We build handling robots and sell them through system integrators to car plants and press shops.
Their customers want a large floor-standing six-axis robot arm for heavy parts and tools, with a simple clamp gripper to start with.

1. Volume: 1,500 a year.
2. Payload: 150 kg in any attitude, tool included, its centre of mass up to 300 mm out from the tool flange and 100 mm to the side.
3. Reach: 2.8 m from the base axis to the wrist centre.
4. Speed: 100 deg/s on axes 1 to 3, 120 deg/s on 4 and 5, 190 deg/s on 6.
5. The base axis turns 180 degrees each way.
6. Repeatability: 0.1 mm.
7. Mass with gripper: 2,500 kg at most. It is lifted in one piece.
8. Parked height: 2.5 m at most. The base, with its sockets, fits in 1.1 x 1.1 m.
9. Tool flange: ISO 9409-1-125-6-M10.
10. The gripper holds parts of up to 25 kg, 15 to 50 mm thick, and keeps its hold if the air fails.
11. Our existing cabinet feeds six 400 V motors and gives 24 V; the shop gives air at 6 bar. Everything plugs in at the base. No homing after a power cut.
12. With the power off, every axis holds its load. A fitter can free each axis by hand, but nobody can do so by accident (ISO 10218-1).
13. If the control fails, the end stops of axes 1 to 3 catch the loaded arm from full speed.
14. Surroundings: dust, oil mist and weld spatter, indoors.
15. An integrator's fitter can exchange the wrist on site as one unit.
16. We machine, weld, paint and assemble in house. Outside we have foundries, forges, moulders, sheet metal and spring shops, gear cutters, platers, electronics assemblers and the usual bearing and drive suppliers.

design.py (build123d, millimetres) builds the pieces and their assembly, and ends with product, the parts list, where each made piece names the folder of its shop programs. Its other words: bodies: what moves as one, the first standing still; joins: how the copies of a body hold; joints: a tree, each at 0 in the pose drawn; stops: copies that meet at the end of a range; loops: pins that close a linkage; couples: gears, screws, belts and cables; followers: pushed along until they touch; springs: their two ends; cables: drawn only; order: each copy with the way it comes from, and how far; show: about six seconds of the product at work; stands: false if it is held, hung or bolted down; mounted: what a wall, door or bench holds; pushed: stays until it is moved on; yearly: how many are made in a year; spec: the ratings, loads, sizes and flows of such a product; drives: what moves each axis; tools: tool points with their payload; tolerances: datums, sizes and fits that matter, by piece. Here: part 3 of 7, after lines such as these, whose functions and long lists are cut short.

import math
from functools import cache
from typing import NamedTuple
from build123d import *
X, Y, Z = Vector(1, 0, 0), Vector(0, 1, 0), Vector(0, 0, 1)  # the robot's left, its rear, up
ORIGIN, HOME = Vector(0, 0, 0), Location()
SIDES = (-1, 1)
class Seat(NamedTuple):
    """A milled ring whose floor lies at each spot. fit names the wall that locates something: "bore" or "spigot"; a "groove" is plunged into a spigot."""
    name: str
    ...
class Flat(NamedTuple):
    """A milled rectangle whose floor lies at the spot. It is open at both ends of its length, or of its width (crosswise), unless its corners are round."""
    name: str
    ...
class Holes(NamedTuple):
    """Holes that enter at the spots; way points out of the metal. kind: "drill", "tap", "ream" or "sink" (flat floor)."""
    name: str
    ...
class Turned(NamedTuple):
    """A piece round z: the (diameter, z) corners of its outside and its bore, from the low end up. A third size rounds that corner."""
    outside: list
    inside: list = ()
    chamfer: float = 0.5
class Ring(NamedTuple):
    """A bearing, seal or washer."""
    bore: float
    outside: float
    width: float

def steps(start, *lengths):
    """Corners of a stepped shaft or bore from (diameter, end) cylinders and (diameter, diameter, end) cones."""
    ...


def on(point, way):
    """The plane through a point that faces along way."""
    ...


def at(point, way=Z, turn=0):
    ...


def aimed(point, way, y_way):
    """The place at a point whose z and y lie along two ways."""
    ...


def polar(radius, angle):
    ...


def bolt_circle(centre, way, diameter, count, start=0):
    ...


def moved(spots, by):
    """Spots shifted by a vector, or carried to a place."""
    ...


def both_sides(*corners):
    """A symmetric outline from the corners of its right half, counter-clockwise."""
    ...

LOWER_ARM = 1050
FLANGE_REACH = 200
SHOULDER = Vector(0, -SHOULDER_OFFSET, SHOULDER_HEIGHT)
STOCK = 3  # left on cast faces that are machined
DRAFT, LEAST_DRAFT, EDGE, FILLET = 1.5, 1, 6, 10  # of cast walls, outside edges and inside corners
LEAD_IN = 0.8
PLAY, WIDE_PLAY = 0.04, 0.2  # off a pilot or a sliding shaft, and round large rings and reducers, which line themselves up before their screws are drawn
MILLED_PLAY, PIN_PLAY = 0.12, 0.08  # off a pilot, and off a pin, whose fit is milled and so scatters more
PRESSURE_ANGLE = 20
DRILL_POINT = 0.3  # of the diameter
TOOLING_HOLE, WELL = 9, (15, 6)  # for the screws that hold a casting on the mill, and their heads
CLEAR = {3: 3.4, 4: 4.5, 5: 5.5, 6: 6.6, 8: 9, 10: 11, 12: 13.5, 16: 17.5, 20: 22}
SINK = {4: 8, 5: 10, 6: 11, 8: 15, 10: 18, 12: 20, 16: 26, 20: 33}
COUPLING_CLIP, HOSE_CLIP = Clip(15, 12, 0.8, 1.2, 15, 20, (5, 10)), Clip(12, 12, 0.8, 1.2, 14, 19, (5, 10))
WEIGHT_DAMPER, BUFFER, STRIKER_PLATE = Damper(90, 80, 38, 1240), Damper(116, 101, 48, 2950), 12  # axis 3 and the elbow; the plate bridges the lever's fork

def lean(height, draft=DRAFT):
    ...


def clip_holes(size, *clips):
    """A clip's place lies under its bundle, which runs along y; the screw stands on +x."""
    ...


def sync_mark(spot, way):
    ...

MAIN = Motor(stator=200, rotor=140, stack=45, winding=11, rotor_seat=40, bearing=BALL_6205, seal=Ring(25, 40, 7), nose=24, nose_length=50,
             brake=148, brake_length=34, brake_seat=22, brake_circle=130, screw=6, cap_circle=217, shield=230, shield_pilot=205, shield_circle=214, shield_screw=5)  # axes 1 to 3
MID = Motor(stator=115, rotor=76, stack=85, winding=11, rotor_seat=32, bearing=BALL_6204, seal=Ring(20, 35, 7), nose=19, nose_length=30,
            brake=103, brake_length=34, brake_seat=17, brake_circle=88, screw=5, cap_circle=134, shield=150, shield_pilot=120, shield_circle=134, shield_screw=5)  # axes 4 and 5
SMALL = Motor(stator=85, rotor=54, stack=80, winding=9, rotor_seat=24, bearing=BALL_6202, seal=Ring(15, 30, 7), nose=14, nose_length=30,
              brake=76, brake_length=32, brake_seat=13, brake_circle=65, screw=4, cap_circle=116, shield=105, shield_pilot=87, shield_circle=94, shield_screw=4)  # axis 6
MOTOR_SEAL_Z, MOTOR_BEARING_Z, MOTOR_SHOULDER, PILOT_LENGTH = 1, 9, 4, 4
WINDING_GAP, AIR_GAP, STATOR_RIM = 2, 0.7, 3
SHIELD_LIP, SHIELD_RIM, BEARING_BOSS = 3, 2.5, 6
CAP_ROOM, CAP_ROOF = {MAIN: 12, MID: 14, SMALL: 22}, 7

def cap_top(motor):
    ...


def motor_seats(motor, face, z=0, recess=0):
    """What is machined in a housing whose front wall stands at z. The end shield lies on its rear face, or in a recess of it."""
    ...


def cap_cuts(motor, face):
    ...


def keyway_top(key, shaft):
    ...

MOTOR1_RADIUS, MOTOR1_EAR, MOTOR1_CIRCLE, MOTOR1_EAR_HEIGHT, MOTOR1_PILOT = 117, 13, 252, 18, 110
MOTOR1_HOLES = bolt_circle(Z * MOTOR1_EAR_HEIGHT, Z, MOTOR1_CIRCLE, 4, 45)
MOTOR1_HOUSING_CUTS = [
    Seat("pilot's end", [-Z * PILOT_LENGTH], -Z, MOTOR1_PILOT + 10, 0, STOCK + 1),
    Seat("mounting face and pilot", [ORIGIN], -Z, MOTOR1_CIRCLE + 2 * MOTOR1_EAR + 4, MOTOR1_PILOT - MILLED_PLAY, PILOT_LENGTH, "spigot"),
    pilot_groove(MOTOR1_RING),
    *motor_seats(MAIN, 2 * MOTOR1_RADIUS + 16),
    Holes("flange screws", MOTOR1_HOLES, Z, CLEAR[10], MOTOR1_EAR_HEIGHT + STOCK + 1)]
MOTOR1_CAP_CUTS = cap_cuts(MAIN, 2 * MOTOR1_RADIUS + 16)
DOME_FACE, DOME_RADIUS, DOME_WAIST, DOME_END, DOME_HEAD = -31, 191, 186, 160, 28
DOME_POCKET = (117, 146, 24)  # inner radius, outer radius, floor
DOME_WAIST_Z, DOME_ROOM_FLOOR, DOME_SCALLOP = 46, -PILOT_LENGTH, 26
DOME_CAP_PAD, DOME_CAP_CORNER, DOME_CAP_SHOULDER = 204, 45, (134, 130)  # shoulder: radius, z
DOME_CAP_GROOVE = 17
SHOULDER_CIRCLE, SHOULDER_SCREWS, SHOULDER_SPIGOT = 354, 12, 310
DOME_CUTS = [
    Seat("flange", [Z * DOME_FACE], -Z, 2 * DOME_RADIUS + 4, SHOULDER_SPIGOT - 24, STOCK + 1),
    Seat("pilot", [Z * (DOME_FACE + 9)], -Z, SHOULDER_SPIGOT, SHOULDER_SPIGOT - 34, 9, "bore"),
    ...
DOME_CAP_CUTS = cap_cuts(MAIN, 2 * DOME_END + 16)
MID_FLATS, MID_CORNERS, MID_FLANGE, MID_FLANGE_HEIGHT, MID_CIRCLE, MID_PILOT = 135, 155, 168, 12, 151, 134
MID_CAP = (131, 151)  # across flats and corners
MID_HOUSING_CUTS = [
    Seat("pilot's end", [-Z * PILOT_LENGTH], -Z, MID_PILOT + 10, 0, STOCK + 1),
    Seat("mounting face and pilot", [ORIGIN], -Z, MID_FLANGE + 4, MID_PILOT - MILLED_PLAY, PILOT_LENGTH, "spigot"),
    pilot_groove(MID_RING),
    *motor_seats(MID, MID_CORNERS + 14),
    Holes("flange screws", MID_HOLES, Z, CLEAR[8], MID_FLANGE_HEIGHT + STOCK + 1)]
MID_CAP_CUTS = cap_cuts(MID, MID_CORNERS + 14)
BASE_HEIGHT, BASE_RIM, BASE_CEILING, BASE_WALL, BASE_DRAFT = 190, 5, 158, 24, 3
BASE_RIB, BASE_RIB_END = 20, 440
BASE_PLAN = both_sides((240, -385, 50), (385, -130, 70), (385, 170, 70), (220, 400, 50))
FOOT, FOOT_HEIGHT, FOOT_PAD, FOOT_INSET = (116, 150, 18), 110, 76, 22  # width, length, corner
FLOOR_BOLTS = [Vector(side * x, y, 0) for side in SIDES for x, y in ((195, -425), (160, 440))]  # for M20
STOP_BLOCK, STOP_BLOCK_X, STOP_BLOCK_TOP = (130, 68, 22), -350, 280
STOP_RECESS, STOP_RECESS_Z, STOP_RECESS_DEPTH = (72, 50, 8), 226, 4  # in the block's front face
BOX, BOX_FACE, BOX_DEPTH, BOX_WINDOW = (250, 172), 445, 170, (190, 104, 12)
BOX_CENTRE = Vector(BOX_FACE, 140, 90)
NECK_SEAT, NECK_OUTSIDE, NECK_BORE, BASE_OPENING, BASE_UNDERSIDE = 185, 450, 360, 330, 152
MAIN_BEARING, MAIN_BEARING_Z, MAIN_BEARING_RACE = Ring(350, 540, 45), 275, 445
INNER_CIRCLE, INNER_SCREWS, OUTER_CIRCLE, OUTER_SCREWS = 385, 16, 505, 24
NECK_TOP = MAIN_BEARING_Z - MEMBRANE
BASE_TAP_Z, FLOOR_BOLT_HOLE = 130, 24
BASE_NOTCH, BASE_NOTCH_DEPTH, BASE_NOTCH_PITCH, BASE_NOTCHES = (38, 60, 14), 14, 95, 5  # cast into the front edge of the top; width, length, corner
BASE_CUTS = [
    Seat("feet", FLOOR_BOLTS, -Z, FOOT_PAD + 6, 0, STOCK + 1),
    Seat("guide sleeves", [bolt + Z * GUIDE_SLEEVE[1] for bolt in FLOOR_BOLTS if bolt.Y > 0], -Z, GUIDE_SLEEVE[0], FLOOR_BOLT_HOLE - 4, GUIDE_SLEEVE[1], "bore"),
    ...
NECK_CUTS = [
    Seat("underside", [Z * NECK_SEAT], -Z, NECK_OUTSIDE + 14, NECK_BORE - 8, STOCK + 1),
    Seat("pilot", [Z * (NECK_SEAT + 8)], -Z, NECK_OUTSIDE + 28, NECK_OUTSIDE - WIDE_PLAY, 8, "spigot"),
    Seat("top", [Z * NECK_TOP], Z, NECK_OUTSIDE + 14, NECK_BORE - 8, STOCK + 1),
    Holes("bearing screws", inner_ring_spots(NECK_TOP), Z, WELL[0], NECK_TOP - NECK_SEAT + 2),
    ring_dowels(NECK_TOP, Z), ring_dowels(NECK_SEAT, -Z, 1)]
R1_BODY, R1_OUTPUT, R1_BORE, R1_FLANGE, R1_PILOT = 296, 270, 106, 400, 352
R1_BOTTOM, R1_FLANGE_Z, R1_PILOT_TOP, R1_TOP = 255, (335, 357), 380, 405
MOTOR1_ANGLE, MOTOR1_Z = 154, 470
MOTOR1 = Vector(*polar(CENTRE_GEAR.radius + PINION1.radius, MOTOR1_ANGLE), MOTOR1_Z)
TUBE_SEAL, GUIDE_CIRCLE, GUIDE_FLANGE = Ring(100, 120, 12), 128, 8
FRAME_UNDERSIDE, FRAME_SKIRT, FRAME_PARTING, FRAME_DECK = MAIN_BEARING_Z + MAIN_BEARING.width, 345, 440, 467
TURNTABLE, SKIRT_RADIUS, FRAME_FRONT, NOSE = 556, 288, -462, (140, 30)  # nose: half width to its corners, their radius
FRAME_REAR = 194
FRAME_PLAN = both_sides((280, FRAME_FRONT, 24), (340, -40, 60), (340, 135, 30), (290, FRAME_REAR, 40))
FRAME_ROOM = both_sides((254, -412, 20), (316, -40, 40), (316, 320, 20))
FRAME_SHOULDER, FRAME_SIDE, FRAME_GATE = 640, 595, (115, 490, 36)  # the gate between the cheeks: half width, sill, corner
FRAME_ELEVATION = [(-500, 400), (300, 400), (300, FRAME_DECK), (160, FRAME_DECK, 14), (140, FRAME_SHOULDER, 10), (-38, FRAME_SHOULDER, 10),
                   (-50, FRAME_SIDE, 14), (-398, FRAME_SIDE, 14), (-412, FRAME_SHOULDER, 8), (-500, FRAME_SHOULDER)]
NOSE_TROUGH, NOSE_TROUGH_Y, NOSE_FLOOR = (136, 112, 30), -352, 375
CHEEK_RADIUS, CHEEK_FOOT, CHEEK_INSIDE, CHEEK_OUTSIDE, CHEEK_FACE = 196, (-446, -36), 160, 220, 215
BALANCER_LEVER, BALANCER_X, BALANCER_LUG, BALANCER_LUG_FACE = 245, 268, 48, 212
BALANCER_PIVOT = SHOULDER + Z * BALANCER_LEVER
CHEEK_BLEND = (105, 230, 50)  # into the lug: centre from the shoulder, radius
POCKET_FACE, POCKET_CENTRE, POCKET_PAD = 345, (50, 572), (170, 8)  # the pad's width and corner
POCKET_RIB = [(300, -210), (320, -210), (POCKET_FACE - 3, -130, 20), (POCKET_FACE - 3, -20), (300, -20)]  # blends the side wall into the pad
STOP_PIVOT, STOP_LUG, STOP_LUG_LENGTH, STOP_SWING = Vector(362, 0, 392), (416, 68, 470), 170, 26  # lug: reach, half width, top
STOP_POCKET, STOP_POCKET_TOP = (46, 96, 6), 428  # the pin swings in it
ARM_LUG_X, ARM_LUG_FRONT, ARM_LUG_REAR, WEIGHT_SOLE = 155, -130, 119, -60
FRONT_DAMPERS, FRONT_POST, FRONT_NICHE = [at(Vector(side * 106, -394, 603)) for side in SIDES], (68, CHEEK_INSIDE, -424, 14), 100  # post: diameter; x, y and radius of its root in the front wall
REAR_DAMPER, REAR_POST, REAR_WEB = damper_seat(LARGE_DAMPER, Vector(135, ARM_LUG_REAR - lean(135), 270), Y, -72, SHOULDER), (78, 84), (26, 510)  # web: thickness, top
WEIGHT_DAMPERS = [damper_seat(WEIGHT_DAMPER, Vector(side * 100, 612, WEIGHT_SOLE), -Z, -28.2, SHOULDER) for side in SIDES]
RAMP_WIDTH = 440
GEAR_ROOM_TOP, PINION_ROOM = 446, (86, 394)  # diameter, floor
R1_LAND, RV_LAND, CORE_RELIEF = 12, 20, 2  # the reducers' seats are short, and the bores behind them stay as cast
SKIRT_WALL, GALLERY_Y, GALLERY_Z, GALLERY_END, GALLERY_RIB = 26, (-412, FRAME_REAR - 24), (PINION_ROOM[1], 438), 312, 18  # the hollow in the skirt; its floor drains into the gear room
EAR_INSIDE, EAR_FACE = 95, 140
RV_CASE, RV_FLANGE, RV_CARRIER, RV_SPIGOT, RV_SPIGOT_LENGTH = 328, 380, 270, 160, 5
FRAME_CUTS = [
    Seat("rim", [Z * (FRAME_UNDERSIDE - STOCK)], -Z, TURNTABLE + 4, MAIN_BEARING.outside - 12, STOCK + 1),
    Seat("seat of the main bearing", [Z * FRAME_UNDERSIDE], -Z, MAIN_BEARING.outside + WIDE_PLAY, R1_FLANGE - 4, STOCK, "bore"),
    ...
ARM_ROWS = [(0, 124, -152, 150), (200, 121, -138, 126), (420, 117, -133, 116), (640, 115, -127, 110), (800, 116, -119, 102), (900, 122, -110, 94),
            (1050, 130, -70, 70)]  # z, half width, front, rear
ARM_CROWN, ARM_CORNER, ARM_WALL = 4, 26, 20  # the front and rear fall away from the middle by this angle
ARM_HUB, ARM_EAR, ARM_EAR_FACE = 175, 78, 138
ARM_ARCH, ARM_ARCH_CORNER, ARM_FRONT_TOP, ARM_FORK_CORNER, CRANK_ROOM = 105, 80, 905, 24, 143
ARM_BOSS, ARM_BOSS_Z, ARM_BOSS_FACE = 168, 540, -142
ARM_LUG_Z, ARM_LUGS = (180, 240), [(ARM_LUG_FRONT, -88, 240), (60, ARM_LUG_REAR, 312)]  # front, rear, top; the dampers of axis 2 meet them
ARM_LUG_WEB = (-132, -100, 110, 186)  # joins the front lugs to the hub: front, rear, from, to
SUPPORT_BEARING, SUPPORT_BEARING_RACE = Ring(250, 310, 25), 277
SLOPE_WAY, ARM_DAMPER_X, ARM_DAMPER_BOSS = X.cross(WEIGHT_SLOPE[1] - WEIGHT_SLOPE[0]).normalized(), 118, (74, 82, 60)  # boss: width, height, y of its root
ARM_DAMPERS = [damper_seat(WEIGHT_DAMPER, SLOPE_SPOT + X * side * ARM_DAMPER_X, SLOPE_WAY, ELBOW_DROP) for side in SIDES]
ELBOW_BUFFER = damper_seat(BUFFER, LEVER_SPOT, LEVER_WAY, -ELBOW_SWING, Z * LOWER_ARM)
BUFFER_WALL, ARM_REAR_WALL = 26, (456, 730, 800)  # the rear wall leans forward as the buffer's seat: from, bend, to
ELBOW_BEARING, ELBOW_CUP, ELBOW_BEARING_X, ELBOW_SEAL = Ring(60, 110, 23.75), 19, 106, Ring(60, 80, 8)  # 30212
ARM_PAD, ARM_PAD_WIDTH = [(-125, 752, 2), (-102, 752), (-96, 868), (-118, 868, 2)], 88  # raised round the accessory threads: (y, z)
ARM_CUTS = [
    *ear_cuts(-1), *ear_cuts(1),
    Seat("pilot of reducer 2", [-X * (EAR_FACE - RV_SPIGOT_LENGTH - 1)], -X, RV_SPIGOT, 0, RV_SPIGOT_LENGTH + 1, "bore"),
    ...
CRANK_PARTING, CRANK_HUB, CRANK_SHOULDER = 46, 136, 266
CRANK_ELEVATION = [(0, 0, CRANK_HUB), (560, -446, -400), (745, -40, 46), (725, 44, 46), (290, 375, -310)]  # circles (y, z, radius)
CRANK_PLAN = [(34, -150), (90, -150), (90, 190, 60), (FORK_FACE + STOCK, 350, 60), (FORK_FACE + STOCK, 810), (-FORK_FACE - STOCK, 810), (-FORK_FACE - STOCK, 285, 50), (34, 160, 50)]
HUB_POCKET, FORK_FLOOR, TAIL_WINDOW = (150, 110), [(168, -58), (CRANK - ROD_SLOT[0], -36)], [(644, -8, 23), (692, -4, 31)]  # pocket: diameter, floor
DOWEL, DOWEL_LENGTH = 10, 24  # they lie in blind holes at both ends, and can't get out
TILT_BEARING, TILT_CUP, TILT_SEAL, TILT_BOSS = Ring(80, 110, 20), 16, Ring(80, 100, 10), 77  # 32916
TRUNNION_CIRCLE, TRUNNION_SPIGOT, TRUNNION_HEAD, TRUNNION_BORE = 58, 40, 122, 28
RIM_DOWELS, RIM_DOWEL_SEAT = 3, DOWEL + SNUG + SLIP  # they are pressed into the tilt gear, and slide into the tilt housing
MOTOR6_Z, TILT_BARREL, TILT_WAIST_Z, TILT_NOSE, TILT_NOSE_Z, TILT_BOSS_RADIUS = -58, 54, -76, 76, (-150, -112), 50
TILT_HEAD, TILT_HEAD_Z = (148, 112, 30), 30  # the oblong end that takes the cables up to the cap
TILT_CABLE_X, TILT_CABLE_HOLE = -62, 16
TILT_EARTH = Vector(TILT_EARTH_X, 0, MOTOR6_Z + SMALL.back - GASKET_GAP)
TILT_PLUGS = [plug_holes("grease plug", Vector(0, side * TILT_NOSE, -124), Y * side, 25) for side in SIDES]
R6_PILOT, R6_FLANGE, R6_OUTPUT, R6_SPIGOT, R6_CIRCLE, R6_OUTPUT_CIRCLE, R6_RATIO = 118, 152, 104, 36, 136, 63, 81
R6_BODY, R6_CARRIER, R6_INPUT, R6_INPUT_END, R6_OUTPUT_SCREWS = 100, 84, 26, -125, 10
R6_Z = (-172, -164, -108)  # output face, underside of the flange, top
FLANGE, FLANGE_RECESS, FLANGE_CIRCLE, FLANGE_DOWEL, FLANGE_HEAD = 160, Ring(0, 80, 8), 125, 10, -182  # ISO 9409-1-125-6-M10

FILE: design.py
TILT_CUTS = [
    *motor_seats(SMALL, TILT_HEAD[0] + 28, MOTOR6_Z, SMALL.shield + 1),
    Seat("nose", [Z * TILT_NOSE_Z[0]], -Z, 2 * TILT_NOSE + 6, R6_PILOT - 18, STOCK + 3),
    Seat("pilot of reducer 6", [Z * (TILT_NOSE_Z[0] + 14)], -Z, R6_PILOT, R6_PILOT - 34, 14, "bore"),
    *(Seat("trunnion face", [X * side * TILT_BOSS], X * side, 2 * TILT_BOSS_RADIUS + 4, 0, STOCK + 1) for side in SIDES),
    *(Seat("trunnion pilot", [X * side * (TILT_BOSS - 5)], X * side, TRUNNION_SPIGOT, 0, 5, "bore") for side in SIDES),
    *(Holes("trunnion screws", bolt_circle(X * side * TILT_BOSS, X * side, TRUNNION_CIRCLE, 6), X * side, 10, 23, "tap") for side in SIDES),
    Holes("dowels", bolt_circle(X * TILT_BOSS, X, TRUNNION_CIRCLE, RIM_DOWELS, 90), X, RIM_DOWEL_SEAT, DOWEL_LENGTH / 2 + 1, "ream"),
    Holes("screws of reducer 6", bolt_circle(Z * TILT_NOSE_Z[0], -Z, R6_CIRCLE, 12, 15), -Z, 6, 15, "tap"),
    *TILT_PLUGS, sync_mark(Vector(0, -TILT_NOSE, TILT_NOSE_Z[0] + 6), -Y),
    Holes("earth screw", [TILT_EARTH], Z, 5, 14, "tap"),
    Holes("cable way in", [-X * (TILT_BOSS - 5)], -X, 24, 18),
    Holes("cable way up", [Vector(TILT_CABLE_X, 0, MOTOR6_Z + SMALL.back)], Z, TILT_CABLE_HOLE, MOTOR6_Z + SMALL.back)]
TILT_CAP_CUTS = cap_cuts(SMALL, TILT_HEAD[0] + 28)
GASKETS = {"Base motor gasket": (MAIN, (2 * MOTOR1_RADIUS - 2,)), "Dome gasket": (MAIN, (2 * DOME_END,)),
           "Medium motor gasket": (MID, (MID_CAP[0], MID_CAP[0], 42)), "Tilt gasket": (SMALL, TILT_HEAD)}  # a diameter, or length, width and corner
FLANGE_BLANK = Turned(steps(-FLANGE_REACH, (FLANGE - PLAY, R6_Z[0] - 6), (R6_OUTPUT, R6_Z[0])),
                      steps(-FLANGE_REACH, (FLANGE_RECESS.outside, FLANGE_RECESS.width - FLANGE_REACH), (R6_SPIGOT, R6_Z[0])), 1)
FLANGE_CUTS = [
    Holes("tool threads", bolt_circle(-Z * FLANGE_REACH, -Z, FLANGE_CIRCLE, 6), -Z, 10, FLANGE_REACH + R6_Z[0] - 3, "tap"),
    Holes("tool dowel", [Vector(0, -FLANGE_CIRCLE / 2, -FLANGE_REACH)], -Z, FLANGE_DOWEL, DOWEL_LENGTH / 2 + 1, "ream"),
    sync_mark(Vector(0, -FLANGE / 2, FLANGE_HEAD - 4), -Y),
    Holes("screw heads", bolt_circle(Z * (FLANGE_RECESS.width - FLANGE_REACH), -Z, R6_OUTPUT_CIRCLE, R6_OUTPUT_SCREWS), -Z, SINK[8], FLANGE_HEAD + FLANGE_REACH - FLANGE_RECESS.width,
          "sink"),
    Holes("screw holes", bolt_circle(Z * FLANGE_HEAD, -Z, R6_OUTPUT_CIRCLE, R6_OUTPUT_SCREWS), -Z, CLEAR[8], R6_Z[0] - FLANGE_HEAD + 1)]

# ============================================================ gripper, below the flange's face

BRACKET_PLATE, BRACKET_PLATE_Y, BRACKET_PLATE_THICKNESS, BRACKET_PILOT = (162, 190, 14), 9, 32, 5
COLUMN_ROWS = [(-20, 22, 0, 108, 80), (-120, 26, -2, 90, 72), (-440, 30, -2, 58, 60)]  # z, x, y, width, depth
COLUMN_WALL, COLUMN_FLOOR, COLUMN_MOUTH, COLUMN_WINDOW, COLUMN_WINDOW_Z = 8, -410, 40, (36, 60, 5), -215
COLUMN_COVE = [(-30, 17, -4, 122, 122), (-42, 21, -2, 110, 100), (-60, 23, -1, 103, 85), (-90, 25, -1, 94, 73)]  # under the plate; it is scalloped round the screws
BRACKET_RIB = [(-20, 53, 59, 24, 78), (-400, 53, 23, 6, 10)]  # rows as for the column
BRACKET_SCREWS = bolt_circle(-Z * BRACKET_PLATE_THICKNESS, Z, FLANGE_CIRCLE, 6)[1:]
SHELF_SCREWS = [Vector(x, 84, -BRACKET_PLATE_THICKNESS) for x in (-58, -20, 18)]
JAW_SCREWS = [Vector(COLUMN_ROWS[-1][1] + x, COLUMN_ROWS[-1][2] + y, COLUMN_ROWS[-1][0]) for x in (-12, 12) for y in (-13, 13)]


def on_column(z):
    """The place of a clip on the column's right face, near its front edge; its foot points back, so that its screw stands on the flat."""
    high, low = (Vector(x - width / 2, y - 12, height) for height, x, y, width, _ in COLUMN_ROWS[-2:])
    up = (high - low + Z * STOCK).normalized()  # the column is cast longer by its foot's stock
    return aimed(high + up * ((z - high.Z) / up.Z), up.cross(Y), -up)


BRACKET_CLIPS = [on_column(z) for z in (-200, -350)]
BRACKET_CUTS = [
    *clip_holes(HOSE_CLIP, *BRACKET_CLIPS),
    Seat("pilot's end", [Z * BRACKET_PILOT], Z, FLANGE_RECESS.outside + 12, 0, STOCK + 1),
    Seat("top and pilot", [ORIGIN], Z, 270, FLANGE_RECESS.outside - MILLED_PLAY, BRACKET_PILOT, "spigot"),
    Flat("foot", Vector(*COLUMN_ROWS[-1][1:3], COLUMN_ROWS[-1][0]), -Z, 80, 80, STOCK + 1),
    Holes("flange screws", moved(BRACKET_SCREWS, Z * BRACKET_PLATE_THICKNESS), Z, CLEAR[10], BRACKET_PLATE_THICKNESS + 1),
    Holes("wells", moved(BRACKET_SCREWS, Z * BRACKET_PLATE_THICKNESS), Z, *WELL),
    Holes("dowel", [-Y * FLANGE_CIRCLE / 2], Z, FLANGE_DOWEL, DOWEL_LENGTH / 2 + 1, "ream"),
    Holes("shelf screws", SHELF_SCREWS, -Z, 8, 19, "tap"),
    Holes("jaw screws", JAW_SCREWS, -Z, 8, 19, "tap")]
SHELF, SHELF_TOP = 12.7, -BRACKET_PLATE_THICKNESS
SHELF_PLAN = [(-74, 68, 6), (34, 68, 6), (34, 150, 12), (140, 150, 8), (140, 380, 8), (50, 380, 8), (-74, 150, 30)]
SHELF_CUTS = [Holes("screw holes", [Vector(spot.X, spot.Y, SHELF) for spot in SHELF_SCREWS], Z, CLEAR[8], SHELF + 1)]
CYLINDERS = [Vector(x, 180, SHELF_TOP - SHELF) for x in (38, 108)]
CYLINDER, CYLINDER_BORE, CYLINDER_LENGTH, CYLINDER_ROD, CYLINDER_STUD, CYLINDER_NUT, STROKE = 40, 32, 170, 12, (20, 28), (30, 10), 50
AIR_PORTS, AIR_PORT, AIR_FITTING = (-12, 15 - CYLINDER_LENGTH), (9.73, 0.907, 6), (13, 14, 21, 6)  # G1/8: thread, pitch, length; body, height of the tube, reach, tube
AIR_THREADS = [Holes("port faces", [Vector(0, CYLINDER / 2, z) for z in AIR_PORTS], Y, 16, 2, "sink"),
               Holes("ports", [Vector(0, CYLINDER / 2 - 2, z) for z in AIR_PORTS], Y, AIR_PORT[0], AIR_PORT[2] + 2, "tap", AIR_PORT[1], through=AIR_PORT[2] + 3)]
PISTON_Z = (34 - CYLINDER_LENGTH + STROKE, -60)  # drawn in
CARRIAGE, CARRIAGE_CENTRE, CARRIAGE_Z = (120, 60, 4, 6), (70, 180), (-545, -315)  # width, depth, wall, corner
CARRIAGE_PLATE, CARRIAGE_PLATE_THICKNESS, PAD_THICKNESS = (134, 74, 8), 19.05, 6
CARRIAGE_WINDOW = Flat("window", Vector(CARRIAGE_CENTRE[0], CARRIAGE_CENTRE[1] - CARRIAGE[1] / 2 + CARRIAGE[2] + 1, -430), -Y, 44, 56, CARRIAGE[2] + 2, 6)
CARRIAGE_TOP = CARRIAGE_Z[1] + CARRIAGE_PLATE_THICKNESS
ROD_THREAD, ROD_THREAD_LENGTH = 10, 18
CARRIAGE_TOP_CUTS = [Holes("piston rods", [Vector(spot.X, spot.Y, CARRIAGE_PLATE_THICKNESS) for spot in CYLINDERS], Z, ROD_THREAD, CARRIAGE_PLATE_THICKNESS + 3, "tap")]
JAW_POST, JAW_POST_CENTRE, JAW_BOTTOM = (140, 56, 6), (-14, -48), -630  # channel: width, depth, wall; the middle of its back
JAW_CAP, JAW_CAP_PLAN, JAW_PLATE, JAW_ACCESS = 12.7, [(-90, -54, 6), (68, -54, 6), (68, 34, 6), (-90, 34, 6)], 12.7, 16
JAW_CAP_CUTS = [Holes("screw holes", [Vector(spot.X, spot.Y, JAW_CAP) for spot in JAW_SCREWS], Z, CLEAR[8], JAW_CAP + 1)]
JAW_TOP = COLUMN_ROWS[-1][0] - JAW_CAP
GUSSET, GUSSET_X, GUSSET_ROOT = 12.7, JAW_POST_CENTRE[0] + JAW_POST[0] / 2 - JAW_POST[2], JAW_POST_CENTRE[1] + JAW_POST[1]  # it carries the post's left flange out under the clamping force
GUSSET_PLAN = [(GUSSET_ROOT, JAW_BOTTOM), (138, JAW_BOTTOM), (138, JAW_BOTTOM + 4), (26, JAW_TOP), (GUSSET_ROOT, JAW_TOP)]
# The jaws clamp with 960 N, which may not hold an oily part of 25 kg at full speed. Their side load goes through a size 20 ball rail behind the post
RAIL, RAIL_PITCH, RAIL_SINK, RAIL_PAD = (20, 17.5, 160), 60, (9.5, 8.5), (30, 12.7)  # width, height, length; the pad's width and thickness
RAIL_BLOCK, RAIL_BLOCK_HEIGHTS, RAIL_BLOCK_SCREWS, RAIL_BLOCK_Z = (44, 77.5), (4.6, 30), [(u * 16, v * 18) for u in SIDES for v in SIDES], -36
RAIL_PLACE = at(Vector(CARRIAGE_CENTRE[0] - CARRIAGE[0] / 2 - RAIL_PAD[1], CARRIAGE_CENTRE[1], CARRIAGE_Z[0] + RAIL[2] / 2 + 1), -X, 180)

RAIL_SCREWS = [Vector(0, k * RAIL_PITCH, 0) for k in (-1, 0, 1)]
RAIL_PAD_CUTS = [Holes("rail screws", moved(RAIL_SCREWS, Z * RAIL_PAD[1]), Z, 5, RAIL_PAD[1] + 2, "tap")]
RAIL_BLOCK_THREADS = [Holes("arm screws", [Vector(u, v + RAIL_BLOCK_Z, RAIL_BLOCK_HEIGHTS[1]) for u, v in RAIL_BLOCK_SCREWS], Z, 5, 8, "tap", through=9)]
GUIDE_ARM, GUIDE_ARM_FRONT = 19.05, RAIL_PLACE.position.Y - JAW_POST_CENTRE[1] - JAW_POST[2]
GUIDE_ARM_PLAN = [(-RAIL_BLOCK[0] / 2 - 3, -RAIL[2] / 2, 6), (GUIDE_ARM_FRONT, -RAIL[2] / 2), (GUIDE_ARM_FRONT, JAW_TOP - RAIL_PLACE.position.Z), (-RAIL_BLOCK[0] / 2 - 3, JAW_TOP - RAIL_PLACE.position.Z, 6)]
GUIDE_ARM_CUTS = [Holes("block screws", [Vector(spot.X, spot.Y, GUIDE_ARM) for spot in RAIL_BLOCK_THREADS[0].spots], Z, CLEAR[5], GUIDE_ARM + 1)]
CHECK_VALVE = 38  # height of its pilot port; it keeps the jaws shut when the air fails, until the opening hose has pressure
JAW_PLAN = [(-94, -58, 8), (66, -58, 8), (138, 130, 20), (138, 220, 8), (0, 220, 8), (-94, 40, 20)]

# ============================================================ connector plate and boards, in the plate's plane

POWER_SPOT, POWER_THREAD, POWER_BODY, POWER_NUT = (-58, 18), 50, Ring(40, 62, 52), (60, 5)  # threads x 1.5; nuts: across flats, height
SIGNAL_SPOT, SIGNAL_THREAD, SIGNAL_BODY, SIGNAL_NUT = (-74, -32), 25, Ring(18, 34, 40), (30, 3.5)
AIR_SPOT, AIR_INLET, AIR_BODY, AIR_NUT = (-40, -32), 16, Ring(8, 22, 22), (19, 2.8)
PANEL_THREAD = 12
BOARD_THICKNESS, STANDOFF, STANDOFF_D = 1.6, 16, 4.2
BRAKE_BOARD, BRAKE_BOARD_SPOT = (108, 46), (36, 26)
MEASURE_BOARD, MEASURE_BOARD_SPOT = (108, 50), (36, -24)
BOARD_HOLE, BOARD_INSET, BOARD_CORNER = 3.2, 4.5, 2
BUTTONS, BUTTON, BUTTON_STEM, BUTTON_HOLE = [(-37.5 + 15 * k, 10) for k in range(6)], (8, 13, 11), ((6.35, 19), (4, 24)), 7  # body; bushing and plunger: diameter, height
BUTTON_PITCH, BUTTON_DRILL = 4.7, 1.85  # of its three pins
BRAKE_PLUGS, RESOLVER_PLUGS, PLUG_HEIGHT = [(x, -17) for x, _ in BUTTONS], [(x, -20) for x, _ in BUTTONS], 6  # on the backs of the boards
EARTH_SPOT, EARTH_NUT, EARTH_LUG, EARTH_BARREL = (-26, 45), (8, 5, 11.8), Ring(5.3, 10, 1), (6, 10, 14)  # nut: across flats, height, flange; barrel: diameter, offset, length


def board_holes(size):
    return [Vector(u * (size[0] / 2 - BOARD_INSET), v * (size[1] / 2 - BOARD_INSET)) for u in SIDES for v in SIDES]


STANDOFF_SPOTS = moved(board_holes(BRAKE_BOARD), Vector(BRAKE_BOARD_SPOT)) + moved(board_holes(MEASURE_BOARD), Vector(MEASURE_BOARD_SPOT))
BUTTON_SPOTS = [Vector(BRAKE_BOARD_SPOT) + spot for spot in BUTTONS]
# Each brake button lies 4.7 deep in a well of its own, where only a fingertip reaches it (ISO 10218-1); the guard is screwed on from behind
GUARD, GUARD_THICKNESS, GUARD_WELL, GUARD_SPOT = (104, 36, 6), 12.7, 13, (BRAKE_BOARD_SPOT[0], 31)
GUARD_SCREWS = [Vector(GUARD_SPOT[0] + side * 30, GUARD_SPOT[1] - 10) for side in SIDES]
GUARD_CUTS = [Holes("wells", moved(BUTTON_SPOTS, Z * GUARD_THICKNESS), Z, GUARD_WELL, GUARD_THICKNESS + 1), Holes("plate screws", GUARD_SCREWS, -Z, 4, 8.5, "tap")]


# ============================================================ features that many pieces share


def outline(corners):
    """A face from its corners, (u, v) or (u, v, radius)."""
    with BuildSketch() as sketch:
        Polygon(*(corner[:2] for corner in corners), align=None)
        for u, v, *radius in corners:
            if any(radius):
                fillet(sketch.vertices().sort_by_distance((u, v, 0))[0], radius[0])
    return sketch.sketch


def belt(circles, grow=0):
    """The face inside a belt laid counter-clockwise round circles (u, v, radius); a negative radius presses on it from outside."""
    circles, runs = [(Vector(u, v), radius + grow) for u, v, radius in circles], []
    for (start, first), (end, second) in zip(circles, circles[1:] + circles[:1]):
        normal = (end - start).normalized().rotate(Axis.Z, -math.degrees(math.acos((first - second) / (end - start).length)))
        runs.append((start + normal * first, end + normal * second))
    with BuildSketch() as sketch:
        with BuildLine():
            for (start, end), (onward, _) in zip(runs, runs[1:] + runs[:1]):
                Line(start, end)
                if onward != end:
                    TangentArc(end, onward, tangent=end - start)
        make_face()
    return sketch.sketch


def rounded(width, length, corner, centre=(0, 0)):
    with BuildSketch() as sketch:
        with Locations(centre):
            if 2 * corner == min(width, length):
                SlotOverall(max(width, length), 2 * corner, rotation=0 if width > length else 90)
            elif corner:
                RectangleRounded(width, length, corner)
            else:
                Rectangle(width, length)
    return sketch.sketch


def disc(diameter, *centres):
    with BuildSketch() as sketch:
        with Locations(*centres or [(0, 0)]):
            Circle(diameter / 2)
    return sketch.sketch


def level(z):
    return Plane.XY.offset(z)


def prism(profile, plane, start, end):
    with BuildPart() as solid:
        with BuildSketch(plane.offset(start)):
            add(profile)
        extrude(amount=end - start)
    return solid.part


def tapered(profile, height, edge, draft):
    with BuildPart() as solid:
        extrude(profile, abs(height), taper=draft)
        if edge:
            fillet(solid.edges().group_by(Axis.Z)[-1], edge)
        if height < 0:
            mirror(about=Plane.XY, mode=Mode.REPLACE)
    return solid.part


def drafted(profile, plane, *heights, edge=0, draft=DRAFT):
    """A cast shape that narrows away from its plane, to one side or both; its far edges are rounded."""
    with BuildPart() as solid:
        with Locations(Location(plane)):
            for height in heights:
                add(tapered(profile, height, edge, draft))
    return solid.part


def revolved(corners, place=HOME):
    """A solid round the place's z, from corners (radius, z) or (radius, z, corner radius)."""
    with BuildPart() as solid:
        with BuildSketch(Plane.XZ):
            add(outline(corners))
        revolve(axis=Axis.Z)
    return solid.part.moved(place)


def spun(corners, place=HOME):
    """The same, filled up to its axis."""
    return revolved([(0, corners[0][1]), *corners, (0, corners[-1][1])], place)


def chamfered(corners, size):
    """A counter-clockwise section with its square outside corners broken, where both edges have room for it."""
    points, result = [Vector(corner[:2]) for corner in corners], []
    for given, before, corner, after in zip(corners, points[-1:] + points, points, points[1:] + points[:1]):
        ways = [(end - corner).normalized() for end in (before, after)]
        room = min((end - corner).length for end in (before, after))
        if size and len(given) == 2 and corner.X and ways[1].cross(ways[0]).Z > 0.99 and room >= 2.2 * size:
            result += [tuple(corner + way * size)[:2] for way in ways]
        else:
            result.append(given)
    return result


def section(blank):
    """The (radius, z) corners of a turned piece: up the outside, down the bore."""
    low, high = blank.outside[0][1], blank.outside[-1][1]
    bore = list(blank.inside)
    if not bore or bore[0][1] > low:
        bore = list(dict.fromkeys([(0, low), (0, bore[0][1] if bore else high), *bore]))
    return chamfered([(diameter / 2, *rest) for diameter, *rest in blank.outside + bore[::-1]], blank.chamfer)


def turned(blank):
    return revolved(section(blank))


def ring(size, z=0, chamfer=0):
    return revolved(section(Turned(steps(z, (size.outside, z + size.width)), steps(z, (size.bore, z + size.width)), chamfer)))


def seat_cutter(seat):
    inner, outer, top = seat.inner / 2, seat.outer / 2, seat.height
    rim = [(outer, top - LEAD_IN), (outer + LEAD_IN, top)] if seat.fit == "bore" else [(outer, top)]
    hub = [(inner - LEAD_IN, top), (inner, top - LEAD_IN)] if seat.fit == "spigot" else [(inner, top)]
    return revolved([(inner, 0), (outer, 0), *rim, *hub])


def hole_cutter(holes):
    radius, core = holes.d / 2, holes.drill / 2
    below = [(core, -holes.drilled), (core, -holes.depth)] if holes.kind == "tap" else []
    point = 0 if holes.kind == "sink" else DRILL_POINT * holes.drill
    mouth = [(radius, radius - holes.countersink / 2), (holes.countersink / 2 + 2, 2)] if holes.countersink else [(radius, 2)]
    return revolved([(0, -holes.drilled - point), *below, (radius, -holes.depth), *mouth, (0, 2)])


def cutters(cut):
    if isinstance(cut, Flat):
        return [prism(rounded(cut.length, cut.width, cut.corner), on(cut.spot, cut.way), 0, cut.height)]
    cutter = seat_cutter(cut) if isinstance(cut, Seat) else hole_cutter(cut)
    return [cutter.moved(at(spot, cut.way)) for spot in cut.spots]


def machine(cuts):
    """Takes flats, seats and holes out of the piece that is being built."""
    for kind in (Flat, Seat, Holes):
        solids = [solid for cut in cuts if isinstance(cut, kind) for solid in cutters(cut)]
        if solids:
            add(solids, mode=Mode.SUBTRACT)


def casting(body, rooms, cuts):
    """The pattern's shape, less what the cores keep free, less what is machined."""
    with BuildPart() as piece:
        add(body)
        for room in rooms:
            add(room, mode=Mode.SUBTRACT)
        machine(cuts)
    return piece.part


def flank(gear, over=0):
    """(radius, angle from the tooth's middle) at the root, and at the start, middle and tip of the involute."""
    pressure = math.radians(PRESSURE_ANGLE)
    base, root, tip = gear.radius * math.cos(pressure), gear.root / 2, gear.tip / 2 + over
    thickness = gear.module * (math.pi / 2 + 2 * gear.shift * math.tan(pressure)) - gear.backlash
    involute = lambda angle: math.tan(angle) - angle
    half = lambda radius: math.degrees(thickness / 2 / gear.radius + involute(pressure) - involute(math.acos(base / radius)))
    start = max(base, root)
    return [(root, half(start)), *((radius, half(radius)) for radius in (start, start + 0.4 * (tip - start), tip))]


def hob(gear, start, end):
    """Cuts involute teeth into the blank that is being built, with a tooth on +x."""
    pitch, points = 360 / gear.teeth, flank(gear, over=0.2)
    lower, upper = [polar(radius, angle) for radius, angle in points], [polar(radius, pitch - angle) for radius, angle in points]
    with BuildSketch() as gap:
        with BuildLine():
            for side in (lower, upper):
                ThreePointArc(*side[1:])
                if side[0] != side[1]:
                    Line(*side[:2])
            Line(lower[0], upper[0])
            Polyline(lower[-1], polar(gear.tip / 2 + 1, pitch / 2), upper[-1])
        make_face()
    cutter = prism(gap.sketch, Plane.XY, start, end)
    with PolarLocations(0, gear.teeth):
        add(cutter, mode=Mode.SUBTRACT)


def broach(key, shaft, start, end):
    top = keyway_top(key, shaft)
    add(prism(rounded(top, key[0], 0, (top / 2, 0)), Plane.XY, start, end), mode=Mode.SUBTRACT)


def groove(diameter, start, end):
    add(prism(disc(diameter), Plane.XY, start, end), mode=Mode.SUBTRACT)


def plate(profile, thickness, *holes, plane=Plane.XY):
    """A flat piece; holes are (diameter, centres)."""
    with BuildPart() as piece:
        with BuildSketch(plane):
            add(profile)
            for diameter, centres in holes:
                with Locations(*(tuple(centre)[:2] for centre in centres)):
                    Circle(diameter / 2, mode=Mode.SUBTRACT)
        extrude(amount=thickness)
    return piece.part


# ============================================================ castings: the pattern's body, the cored rooms, the machined piece


def motor_room(motor, z=0):
    """The room for stator and rotor, round the boss of the front bearing."""
    boss, wall = motor.bearing.outside / 2 + BEARING_BOSS, motor.stator / 2 - STATOR_RIM
    floor, boss_top = motor.stack_start - motor.winding - WINDING_GAP, MOTOR_BEARING_Z + motor.bearing.width + STOCK
    hole = (motor.seal.outside - STOCK) / 2
    return spun([(hole, -PILOT_LENGTH - 2 * STOCK), (hole, boss_top), (boss, boss_top), (boss, floor, 2), (wall, floor, 3), (wall, motor.back + 2 * STOCK)], Pos(0, 0, z))


def pilot_stock(diameter):
    return drafted(disc(diameter + 2 * STOCK), level(-STOCK), -PILOT_LENGTH)


def cap_body(motor, profile):
    return drafted(profile, level(motor.back - STOCK), cap_top(motor) - motor.back + STOCK, edge=EDGE)


def cap_room(motor, profile=None):
    height = cap_top(motor) - CAP_ROOF - motor.back + 2 * STOCK
    return drafted(profile or disc(motor.stator - 2), level(motor.back - 2 * STOCK), height, edge=4, draft=LEAST_DRAFT)


def squared(flats, corners):
    with BuildSketch() as sketch:
        Rectangle(flats, flats)
        Circle(corners / 2, mode=Mode.INTERSECT)
        fillet(sketch.vertices(), FILLET)
    return sketch.sketch


@cache
def base_motor_housing_body():
    with BuildPart() as body:
        add(drafted(disc(2 * MOTOR1_RADIUS), level(-STOCK), MAIN.shield_face + 2 * STOCK, draft=LEAST_DRAFT))
        with PolarLocations(MOTOR1_CIRCLE / 2 - MOTOR1_EAR, 4, 45):
            add(drafted(rounded(4 * MOTOR1_EAR, 2 * MOTOR1_EAR, MOTOR1_EAR), level(-STOCK), MOTOR1_EAR_HEIGHT + STOCK))
        add(pilot_stock(MOTOR1_PILOT))
    return body.part


@cache
def make_base_motor_housing():
    return casting(base_motor_housing_body(), [motor_room(MAIN)], MOTOR1_HOUSING_CUTS)


def base_motor_cap_body():
    return cap_body(MAIN, disc(2 * MOTOR1_RADIUS))


@cache
def make_base_motor_cap():
    return casting(base_motor_cap_body(), [cap_room(MAIN)], MOTOR1_CAP_CUTS)


def barrel(low, start, middle, end):
    """A solid round z whose side swells in an arc through three (radius, z) points; below them it is drafted down to low."""
    with BuildPart() as solid:
        with BuildSketch(Plane.XZ):
            with BuildLine():
                ThreePointArc(start, middle, end)
                Polyline(end, (0, end[1]), (0, low), (start[0] - lean(start[1] - low), low), start)
            make_face()
        revolve(axis=Axis.Z)
    return solid.part


@cache
def drive_dome_body():
    top = MAIN.back + STOCK
    scallop = rounded(3 * DOME_SCALLOP, DOME_SCALLOP + 2 * lean(top), DOME_SCALLOP / 2, (SHOULDER_CIRCLE / 2 + DOME_SCALLOP - lean(top), 0))
    with BuildPart() as body:
        add(barrel(DOME_FACE - STOCK, (DOME_RADIUS, 0), (DOME_WAIST, DOME_WAIST_Z), (DOME_END, top)))
        with PolarLocations(0, SHOULDER_SCREWS, 15):
            add(drafted(scallop, level(top + 1), DOME_HEAD + STOCK - top - 1), mode=Mode.SUBTRACT)
    return body.part


def drive_dome_rooms():
    inner, outer, floor = DOME_POCKET
    top = MAIN.back + 2 * STOCK
    return [spun([(SHOULDER_SPIGOT / 2 - STOCK, DOME_FACE - 2 * STOCK), (SHOULDER_SPIGOT / 2 - STOCK, DOME_ROOM_FLOOR, 3)]),
            motor_room(MAIN), revolved([(inner, floor, FILLET), (outer, floor, FILLET), (outer, top), (inner, top)])]


@cache
def make_drive_dome():
    return casting(drive_dome_body(), drive_dome_rooms(), DOME_CUTS)


@cache
def dome_cap_body():
    rim, (radius, z) = MAIN.back - STOCK, DOME_CAP_SHOULDER
    with BuildPart() as body:
        add(spun([(DOME_END + 1, rim), (DOME_END - 4, rim + 14, 30), (radius, z, 40), (DOME_CAP_PAD / 2 - EDGE, z + EDGE)]))
        add(cap_body(MAIN, rounded(DOME_CAP_PAD + EDGE, DOME_CAP_PAD + EDGE, DOME_CAP_CORNER)))
    return body.part


def dome_cap_rooms():
    rim, floor, (inner, outer, _) = MAIN.back - 2 * STOCK, MAIN.back + DOME_CAP_GROOVE, DOME_POCKET
    return [cap_room(MAIN), revolved([(inner + 2, rim), (outer, rim), (outer - EDGE, floor, 4), (inner + 4, floor, 4)])]


@cache
def make_dome_cap():
    return casting(dome_cap_body(), dome_cap_rooms(), DOME_CAP_CUTS)


@cache
def medium_motor_housing_body():
    with BuildPart() as body:
        add(drafted(squared(MID_FLATS, MID_CORNERS), level(-STOCK), MID.shield_face + 2 * STOCK, draft=LEAST_DRAFT))
        add(drafted(disc(MID_FLANGE), level(-STOCK), MID_FLANGE_HEIGHT + STOCK))
        add(pilot_stock(MID_PILOT))
    return body.part


@cache
def make_medium_motor_housing():
    return casting(medium_motor_housing_body(), [motor_room(MID)], MID_HOUSING_CUTS)


def medium_motor_cap_body():
    return cap_body(MID, squared(*MID_CAP))


@cache
def make_medium_motor_cap():
    return casting(medium_motor_cap_body(), [cap_room(MID)], MID_CAP_CUTS)


@cache
def base_body():
    parting = level(BASE_RIM)
    with BuildPart() as body:
        add(drafted(outline(BASE_PLAN), parting, BASE_HEIGHT - BASE_RIM, edge=FILLET, draft=BASE_DRAFT))
        with GridLocations(BASE_NOTCH_PITCH, 0, BASE_NOTCHES, 1):
            add(drafted(rounded(*BASE_NOTCH, (0, BASE_PLAN[0][1])), level(BASE_HEIGHT + 1), -BASE_NOTCH_DEPTH - 1, edge=4, draft=FILLET), mode=Mode.SUBTRACT)
        add(drafted(disc(NECK_OUTSIDE + 30), level(BASE_HEIGHT - 1), STOCK + 2))
        for bolt in FLOOR_BOLTS:
            add(drafted(rounded(*FOOT, (bolt.X, bolt.Y - math.copysign(FOOT_INSET, bolt.Y))), parting, FOOT_HEIGHT - BASE_RIM, edge=EDGE, draft=BASE_DRAFT))
            add(drafted(disc(FOOT_PAD, (bolt.X, bolt.Y)), parting, -BASE_RIM - STOCK))
        add(drafted(rounded(*STOP_BLOCK, (STOP_BLOCK_X, 0)), parting, STOP_BLOCK_TOP + STOCK - BASE_RIM, draft=LEAST_DRAFT))
        add(drafted(rounded(BOX_DEPTH, BOX[0], 2 * EDGE, (BOX_FACE + EDGE - BOX_DEPTH / 2, BOX_CENTRE.Y)), parting, BOX[1], edge=4))
    return body.part


def base_hollow_plan(grow=0):
    with BuildSketch() as inside:
        add(outline(BASE_PLAN))
        offset(amount=grow - BASE_WALL)
    return inside.sketch


@cache
def base_rooms():
    rib = outline([(INNER_CIRCLE / 2 + 22, BASE_UNDERSIDE), (BASE_RIB_END, BASE_RIM), (BASE_RIB_END, BASE_HEIGHT), (INNER_CIRCLE / 2 + 22, BASE_HEIGHT)])
    with BuildPart() as hollow:
        add(drafted(base_hollow_plan(), level(0), BASE_CEILING, edge=2 * EDGE, draft=BASE_DRAFT))
        add(drafted(disc(INNER_CIRCLE + 32), level(BASE_HEIGHT), BASE_UNDERSIDE - STOCK - BASE_HEIGHT), mode=Mode.SUBTRACT)
        with PolarLocations(0, 4, 45):
            add(prism(rib, Plane.XZ, -BASE_RIB / 2, BASE_RIB / 2), mode=Mode.SUBTRACT)
        add(prism(disc(BASE_OPENING), Plane.XY, BASE_RIM, BASE_HEIGHT + 3 * STOCK))
    with BuildPart() as window:
        add(prism(rounded(*BOX_WINDOW), on(BOX_CENTRE, X), -BOX_DEPTH, 0))
        add(prism(rounded(BOX[0] + 4, BOX[1] + 2 * EDGE, 0), on(BOX_CENTRE, X), 0, 2 * EDGE))  # the core forms the upright face
    face = STOP_BLOCK[1] / 2 - lean(STOP_RECESS_Z - BASE_RIM, LEAST_DRAFT)
    recess = prism(rounded(*STOP_RECESS, (STOP_BLOCK_X, STOP_RECESS_Z)), Plane.XZ, face - STOP_RECESS_DEPTH, face + 2)
    return [hollow.part, window.part, recess, *(prism(disc(FLOOR_BOLT_HOLE, (bolt.X, bolt.Y)), Plane.XY, -2 * STOCK, FOOT_HEIGHT + STOCK) for bolt in FLOOR_BOLTS)]


@cache
def make_base():
    return casting(base_body(), base_rooms(), BASE_CUTS)


def neck_ring_body():
    return drafted(disc(NECK_OUTSIDE + 2 * STOCK), level(NECK_SEAT - STOCK), NECK_TOP - NECK_SEAT + 2 * STOCK)


def neck_ring_rooms():
    return [prism(disc(NECK_BORE), Plane.XY, NECK_SEAT - 2 * STOCK, NECK_TOP + 2 * STOCK)]


@cache
def make_neck_ring():
    return casting(neck_ring_body(), neck_ring_rooms(), NECK_CUTS)


def cheek(side):
    y, z, radius = CHEEK_BLEND
    low, high = FRAME_PARTING + FILLET, BALANCER_PIVOT.Z + 2 * BALANCER_LUG
    profile = belt([(CHEEK_FOOT[0], low, 0), (CHEEK_FOOT[1], low, 0), (SHOULDER.Y, SHOULDER.Z, CHEEK_RADIUS), (SHOULDER.Y + y, SHOULDER.Z + z, -radius),
                    (SHOULDER.Y, BALANCER_PIVOT.Z, BALANCER_LUG), (SHOULDER.Y - y, SHOULDER.Z + z, -radius), (SHOULDER.Y, SHOULDER.Z, CHEEK_RADIUS)])
    wedge = outline([(side * (face + way * lean(height - SHOULDER.Z, LEAST_DRAFT)), height)
                     for face, way, height in ((CHEEK_INSIDE, 1, FRAME_PARTING), (CHEEK_OUTSIDE, -1, FRAME_PARTING), (CHEEK_OUTSIDE, -1, high), (CHEEK_INSIDE, 1, high))])
    with BuildPart() as wall:
        add(prism(profile, Plane.YZ, -2 * CHEEK_OUTSIDE, 2 * CHEEK_OUTSIDE))
        add(prism(wedge, Plane.XZ, 0, -2 * FRAME_FRONT), mode=Mode.INTERSECT)
        fillet([edge for face in wall.faces().sort_by(SortBy.AREA)[-2:] for edge in face.edges() if edge.center().Z > low + 1], 3)
    return wall.part


def skirt_plan(grow=0):
    return belt([*((side * NOSE[0], FRAME_FRONT + NOSE[1], NOSE[1]) for side in SIDES), (0, 0, SKIRT_RADIUS)], grow)


def rear_post():
    """Its top slopes square to the damper; a low web ties it to the left cheek."""
    (x, y, z), deck, (web, web_top) = REAR_DAMPER.position, level(FRAME_DECK - 1), REAR_WEB
    with BuildPart() as post:
        add(drafted(rounded(REAR_POST[0] + 2 * STOCK, REAR_POST[1], 2 * FILLET, (x, y)), deck, z + 3 * FILLET - FRAME_DECK, draft=LEAST_DRAFT))
        split(bisect_by=Plane(REAR_DAMPER), keep=Keep.BOTTOM)
        add(drafted(rounded(web, y - CHEEK_FOOT[1] + 2 * FILLET, STOCK, (CHEEK_INSIDE + web / 2 - FILLET, (y + CHEEK_FOOT[1]) / 2 - FILLET)), deck, web_top - FRAME_DECK + 1, edge=2))
    return post.part


def rear_ramp():
    """Seen from the side, the room behind the deck into which crank and counterweights dip."""
    seat = Plane(WEIGHT_DAMPERS[0])
    foot = lambda y: (y, seat.origin.Z - (y - seat.origin.Y) * seat.z_dir.Y / seat.z_dir.Z)
    return outline([(*foot(FRAME_REAR), EDGE), foot(SKIRT_RADIUS + FILLET), (SKIRT_RADIUS + FILLET, FRAME_PARTING + 1), (FRAME_REAR, FRAME_PARTING + 1)])


@cache
def frame_body():
    parting, deck, height = level(FRAME_PARTING), level(FRAME_DECK - 1), FRAME_SHOULDER - FRAME_PARTING
    half, sill, corner = FRAME_GATE
    top = FRAME_SHOULDER + FILLET
    gate = both_sides((half - lean(top - sill, 3), sill, corner), (half, top))
    lug_reach, lug_half, lug_top = STOP_LUG
    with BuildPart() as body:
        add(drafted(outline(FRAME_PLAN), parting, height + 1, edge=EDGE))
        add(drafted(rounded(2 * (POCKET_FACE + 2 * STOCK), *POCKET_PAD, (0, POCKET_CENTRE[0])), parting, height + 2, draft=LEAST_DRAFT))
        add([drafted(outline([(side * x, *rest) for x, *rest in POCKET_RIB[::side]]), parting, height + 1) for side in SIDES])
        add(prism(outline(FRAME_ELEVATION), Plane.YZ, -2 * POCKET_FACE, 2 * POCKET_FACE), mode=Mode.INTERSECT)
        add(drafted(outline(FRAME_ROOM), level(top), FRAME_DECK - top, edge=FILLET), mode=Mode.SUBTRACT)
        add(prism(outline(gate), Plane.XZ, -NOSE_TROUGH_Y, -FRAME_FRONT + 1), mode=Mode.SUBTRACT)
        add([cheek(side) for side in SIDES])
        for side, seat in zip(SIDES, FRONT_DAMPERS):
            x, y, z = seat.position
            add(drafted(rounded(FRONT_NICHE, FRONT_NICHE, 3 * FILLET, (x, y)), level(top), z - top), mode=Mode.SUBTRACT)
            add(drafted(belt([(x, y, FRONT_POST[0] / 2), (side * FRONT_POST[1], *FRONT_POST[2:])]), deck, z - FRAME_DECK + 1, draft=LEAST_DRAFT))
        add(rear_post())
        add(drafted(disc(MOTOR1_PILOT + 40, (MOTOR1.X, MOTOR1.Y)), deck, MOTOR1_Z + STOCK - FRAME_DECK + 1))
        for ear in moved(MOTOR1_HOLES, MOTOR1):
            add(drafted(disc(2 * MOTOR1_EAR, (ear.X, ear.Y)), deck, MOTOR1_Z + STOCK - FRAME_DECK + 1))
        add(drafted(skirt_plan(), parting, FRAME_SKIRT - FRAME_PARTING, edge=EDGE))
        add(drafted(disc(TURNTABLE), level(FRAME_SKIRT), FRAME_UNDERSIDE - 2 * STOCK - FRAME_SKIRT))
        add(drafted(rounded(STOP_LUG_LENGTH, 2 * lug_half, FILLET, (lug_reach - STOP_LUG_LENGTH / 2, 0)), parting, FRAME_SKIRT + 1 - FRAME_PARTING, edge=EDGE))
        add(drafted(rounded(lug_reach - POCKET_FACE + 2 * FILLET, 2 * lug_half, FILLET, ((lug_reach + POCKET_FACE) / 2 - FILLET, 0)), parting, lug_top - FRAME_PARTING, edge=EDGE))
    return body.part


@cache
def frame_rooms():
    flange, land = R1_FLANGE_Z[1], CHEEK_FACE - RV_LAND
    with BuildSketch() as gallery:
        add(skirt_plan(-SKIRT_WALL))
        add(rounded(GALLERY_END, 2 * (STOP_LUG[1] - SKIRT_WALL), FILLET, (GALLERY_END / 2, 0)))
        add(rounded(NOSE_TROUGH[0] + 2 * GALLERY_RIB, NOSE_TROUGH[1] + 2 * GALLERY_RIB, NOSE_TROUGH[2] + GALLERY_RIB, (0, NOSE_TROUGH_Y)), mode=Mode.SUBTRACT)
        add(rounded(2 * GALLERY_END, GALLERY_Y[1] - GALLERY_Y[0], 0, (0, sum(GALLERY_Y) / 2)), mode=Mode.INTERSECT)
        with PolarLocations(SKIRT_RADIUS, 6, 30):
            Rectangle(2 * SKIRT_RADIUS - R1_PILOT, GALLERY_RIB, mode=Mode.SUBTRACT)
    with BuildPart() as gearbox:
        add(prism(gallery.sketch, Plane.XY, *GALLERY_Z))
        add(prism(disc(MAIN_BEARING.outside - 2 * STOCK), Plane.XY, FRAME_UNDERSIDE - 3 * STOCK, FRAME_UNDERSIDE - STOCK))
        add(spun([(R1_FLANGE / 2 + 5, FRAME_UNDERSIDE - 3 * STOCK), (R1_FLANGE / 2 + 5, flange - STOCK, 2), (R1_PILOT / 2 - STOCK, flange - STOCK), (R1_PILOT / 2 - STOCK, flange + R1_LAND),
                  (R1_PILOT / 2 + CORE_RELIEF, flange + R1_LAND), (R1_PILOT / 2 + CORE_RELIEF, GEAR_ROOM_TOP, 4), (TUBE_SEAL.bore / 2 + 3, GEAR_ROOM_TOP),
                  (TUBE_SEAL.bore / 2 + 3, FRAME_DECK + STOCK)]))
        add(prism(disc(PINION_ROOM[0], (MOTOR1.X, MOTOR1.Y)), Plane.XY, PINION_ROOM[1], MOTOR1_Z + 2 * STOCK))
    return [gearbox.part,
            prism(disc(RV_CASE - 2 * STOCK), on(SHOULDER, X), -CHEEK_OUTSIDE - FILLET, CHEEK_OUTSIDE + FILLET) + prism(disc(RV_CASE + 2 * CORE_RELIEF), on(SHOULDER, X), -land, land),
            drafted(rounded(*NOSE_TROUGH, (0, NOSE_TROUGH_Y)), level(FRAME_DECK + FILLET), NOSE_FLOOR - FRAME_DECK - FILLET, edge=2 * FILLET),
            prism(rounded(*STOP_POCKET, (STOP_PIVOT.X, 0)), Plane.XY, FRAME_SKIRT - STOCK, STOP_POCKET_TOP), prism(rear_ramp(), Plane.YZ, -RAMP_WIDTH / 2, RAMP_WIDTH / 2)]


@cache
def make_frame():
    return casting(frame_body(), frame_rooms(), FRAME_CUTS)


def crowned(half, front, rear):
    fall = lean(half, ARM_CROWN)
    return outline(both_sides((0, front), (half, front + fall, ARM_CORNER), (half, rear - fall, ARM_CORNER), (0, rear)))


def y_on(plane, z):
    """Where a plane that lies along x reaches a height."""
    return plane.origin.Y - (z - plane.origin.Z) * plane.z_dir.Z / plane.z_dir.Y


def damper_boss(rise):
    """Seen from the side: from the side walls out to the seats of the two dampers."""
    seat, half, root = Plane(ARM_DAMPERS[0]), ARM_DAMPER_BOSS[1] / 2, ARM_DAMPER_BOSS[2]
    low, high = sorted((seat.from_local_coords((0, side * half, rise)) for side in SIDES), key=lambda corner: corner.Z)
    foot, head = low.Z - 4 * FILLET, high.Z
    return outline([(root, foot), (low.Y, low.Z, 4), (high.Y, high.Z, 4), (root, head)])


@cache
def lower_arm_body():
    with BuildPart() as body:
        for z, *row in ARM_ROWS:
            with BuildSketch(level(z)):
                add(crowned(*row))
        loft()
        add(drafted(disc(2 * ARM_HUB), Plane.YZ, EAR_FACE + STOCK, -EAR_FACE - STOCK, edge=EDGE))
        add(drafted(disc(2 * ARM_EAR, (0, LOWER_ARM)), Plane.YZ, ARM_EAR_FACE + STOCK, -ARM_EAR_FACE - STOCK, edge=EDGE))
        for front, rear, top in ARM_LUGS:
            add(drafted(rounded(rear - front, top - ARM_LUG_Z[0], FILLET, ((front + rear) / 2, (top + ARM_LUG_Z[0]) / 2)), Plane.YZ, ARM_LUG_X, -ARM_LUG_X, edge=4))
        front, rear, low, high = ARM_LUG_WEB
        add(drafted(rounded(rear - front, high - low, EDGE, ((front + rear) / 2, (low + high) / 2)), Plane.YZ, EAR_FACE - 2, 2 - EAR_FACE, edge=3, draft=LEAST_DRAFT))
        add(drafted(outline(ARM_PAD), Plane.YZ, ARM_PAD_WIDTH))
        boss = ARM_DAMPER_X + ARM_DAMPER_BOSS[0] / 2
        add(drafted(damper_boss(lean(ARM_DAMPER_X - WEIGHT_DAMPER.end / 2, LEAST_DRAFT)), Plane.YZ, boss, -boss, edge=3, draft=LEAST_DRAFT))
        add(barrel(-ARM_WALL - EDGE, (ARM_BOSS / 2, -3), (ARM_BOSS / 4, -0.7), (1, 0)).moved(at(Vector(0, ARM_BOSS_FACE, ARM_BOSS_Z), -Y)))
    return body.part


def front_wall(top):
    """Seen from the side, all that lies before the inner face of the front wall, up to a height."""
    rows = [(front + ARM_WALL, z) for z, _, front, _ in ARM_ROWS]
    with BuildSketch() as wall:
        add(outline([*rows, (-2 * ARM_HUB, LOWER_ARM), (-2 * ARM_HUB, 0)]))
        add(rounded(5 * ARM_HUB, top - 1, 0, (0, (top + 1) / 2)), mode=Mode.INTERSECT)
    return wall.sketch

def rear_wall():
    """Seen from the side."""
    (start, bend, end), seat = ARM_REAR_WALL, Plane(ELBOW_BUFFER)
    face = [(y_on(seat, start), start, EDGE), (y_on(seat, bend), bend, 5 * FILLET), (y_on(seat, bend), end, EDGE)]
    return outline([*face, *((y - BUFFER_WALL, *rest) for y, *rest in face[::-1])])


@cache
def lower_arm_rooms():
    reach = ARM_HUB + 2 * FILLET  # past the bosses of the two dampers
    with BuildSketch() as side:
        add(rounded(2 * reach, LOWER_ARM + 2 * reach, 0, (0, LOWER_ARM / 2)))
        add([front_wall(ARM_FRONT_TOP + ARM_FORK_CORNER), rear_wall()], mode=Mode.SUBTRACT)
        Circle(CRANK_ROOM)
    with BuildPart() as room:
        add(prism(side.sketch, Plane.YZ, -EAR_INSIDE, EAR_INSIDE))
        for way in SIDES:
            add(prism(damper_boss(FILLET), Plane.YZ, way * (ARM_DAMPER_X - WEIGHT_DAMPER.end / 2 - 2), way * (EAR_INSIDE + 1)), mode=Mode.SUBTRACT)
        add(prism(outline(both_sides((EAR_INSIDE, ARM_FRONT_TOP, ARM_FORK_CORNER), (EAR_INSIDE, LOWER_ARM))), Plane.XZ, 0, reach))
        add(prism(outline(both_sides((EAR_INSIDE, -reach), (EAR_INSIDE, ARM_ARCH, ARM_ARCH_CORNER))), Plane.XZ, 0, reach))
        add(prism(disc(SUPPORT_BEARING.outside - 30), Plane.YZ, 0, EAR_FACE + 2 * STOCK))
        add(prism(disc(ELBOW_SEAL.outside - 2 * STOCK, (0, LOWER_ARM)), Plane.YZ, -ARM_EAR_FACE - 2 * STOCK, ARM_EAR_FACE + 2 * STOCK))
    return [room.part]


@cache
def make_lower_arm():
    return casting(lower_arm_body(), lower_arm_rooms(), ARM_CUTS)


@cache
def crank_body():
    parting, shoulder = Plane.YZ.offset(CRANK_PARTING), EAR_FACE - SUPPORT_BEARING.width + STOCK
    with BuildPart() as body:
        add(drafted(belt(CRANK_ELEVATION), parting, CRANK_HUB, -CRANK_HUB))
        add(prism(outline(CRANK_PLAN), Plane.XY, -2 * CRANK_HUB, 2 * CRANK_HUB), mode=Mode.INTERSECT)
        add(drafted(disc(CRANK_SHOULDER), parting, shoulder - CRANK_PARTING, draft=LEAST_DRAFT))
        add(drafted(disc(SUPPORT_BEARING.bore + 2 * STOCK + 3), parting, EAR_FACE + STOCK - CRANK_PARTING, draft=LEAST_DRAFT))
        add(drafted(belt(TAIL_WINDOW), parting, CRANK_HUB, -CRANK_HUB, draft=-DRAFT), mode=Mode.SUBTRACT)
    return body.part
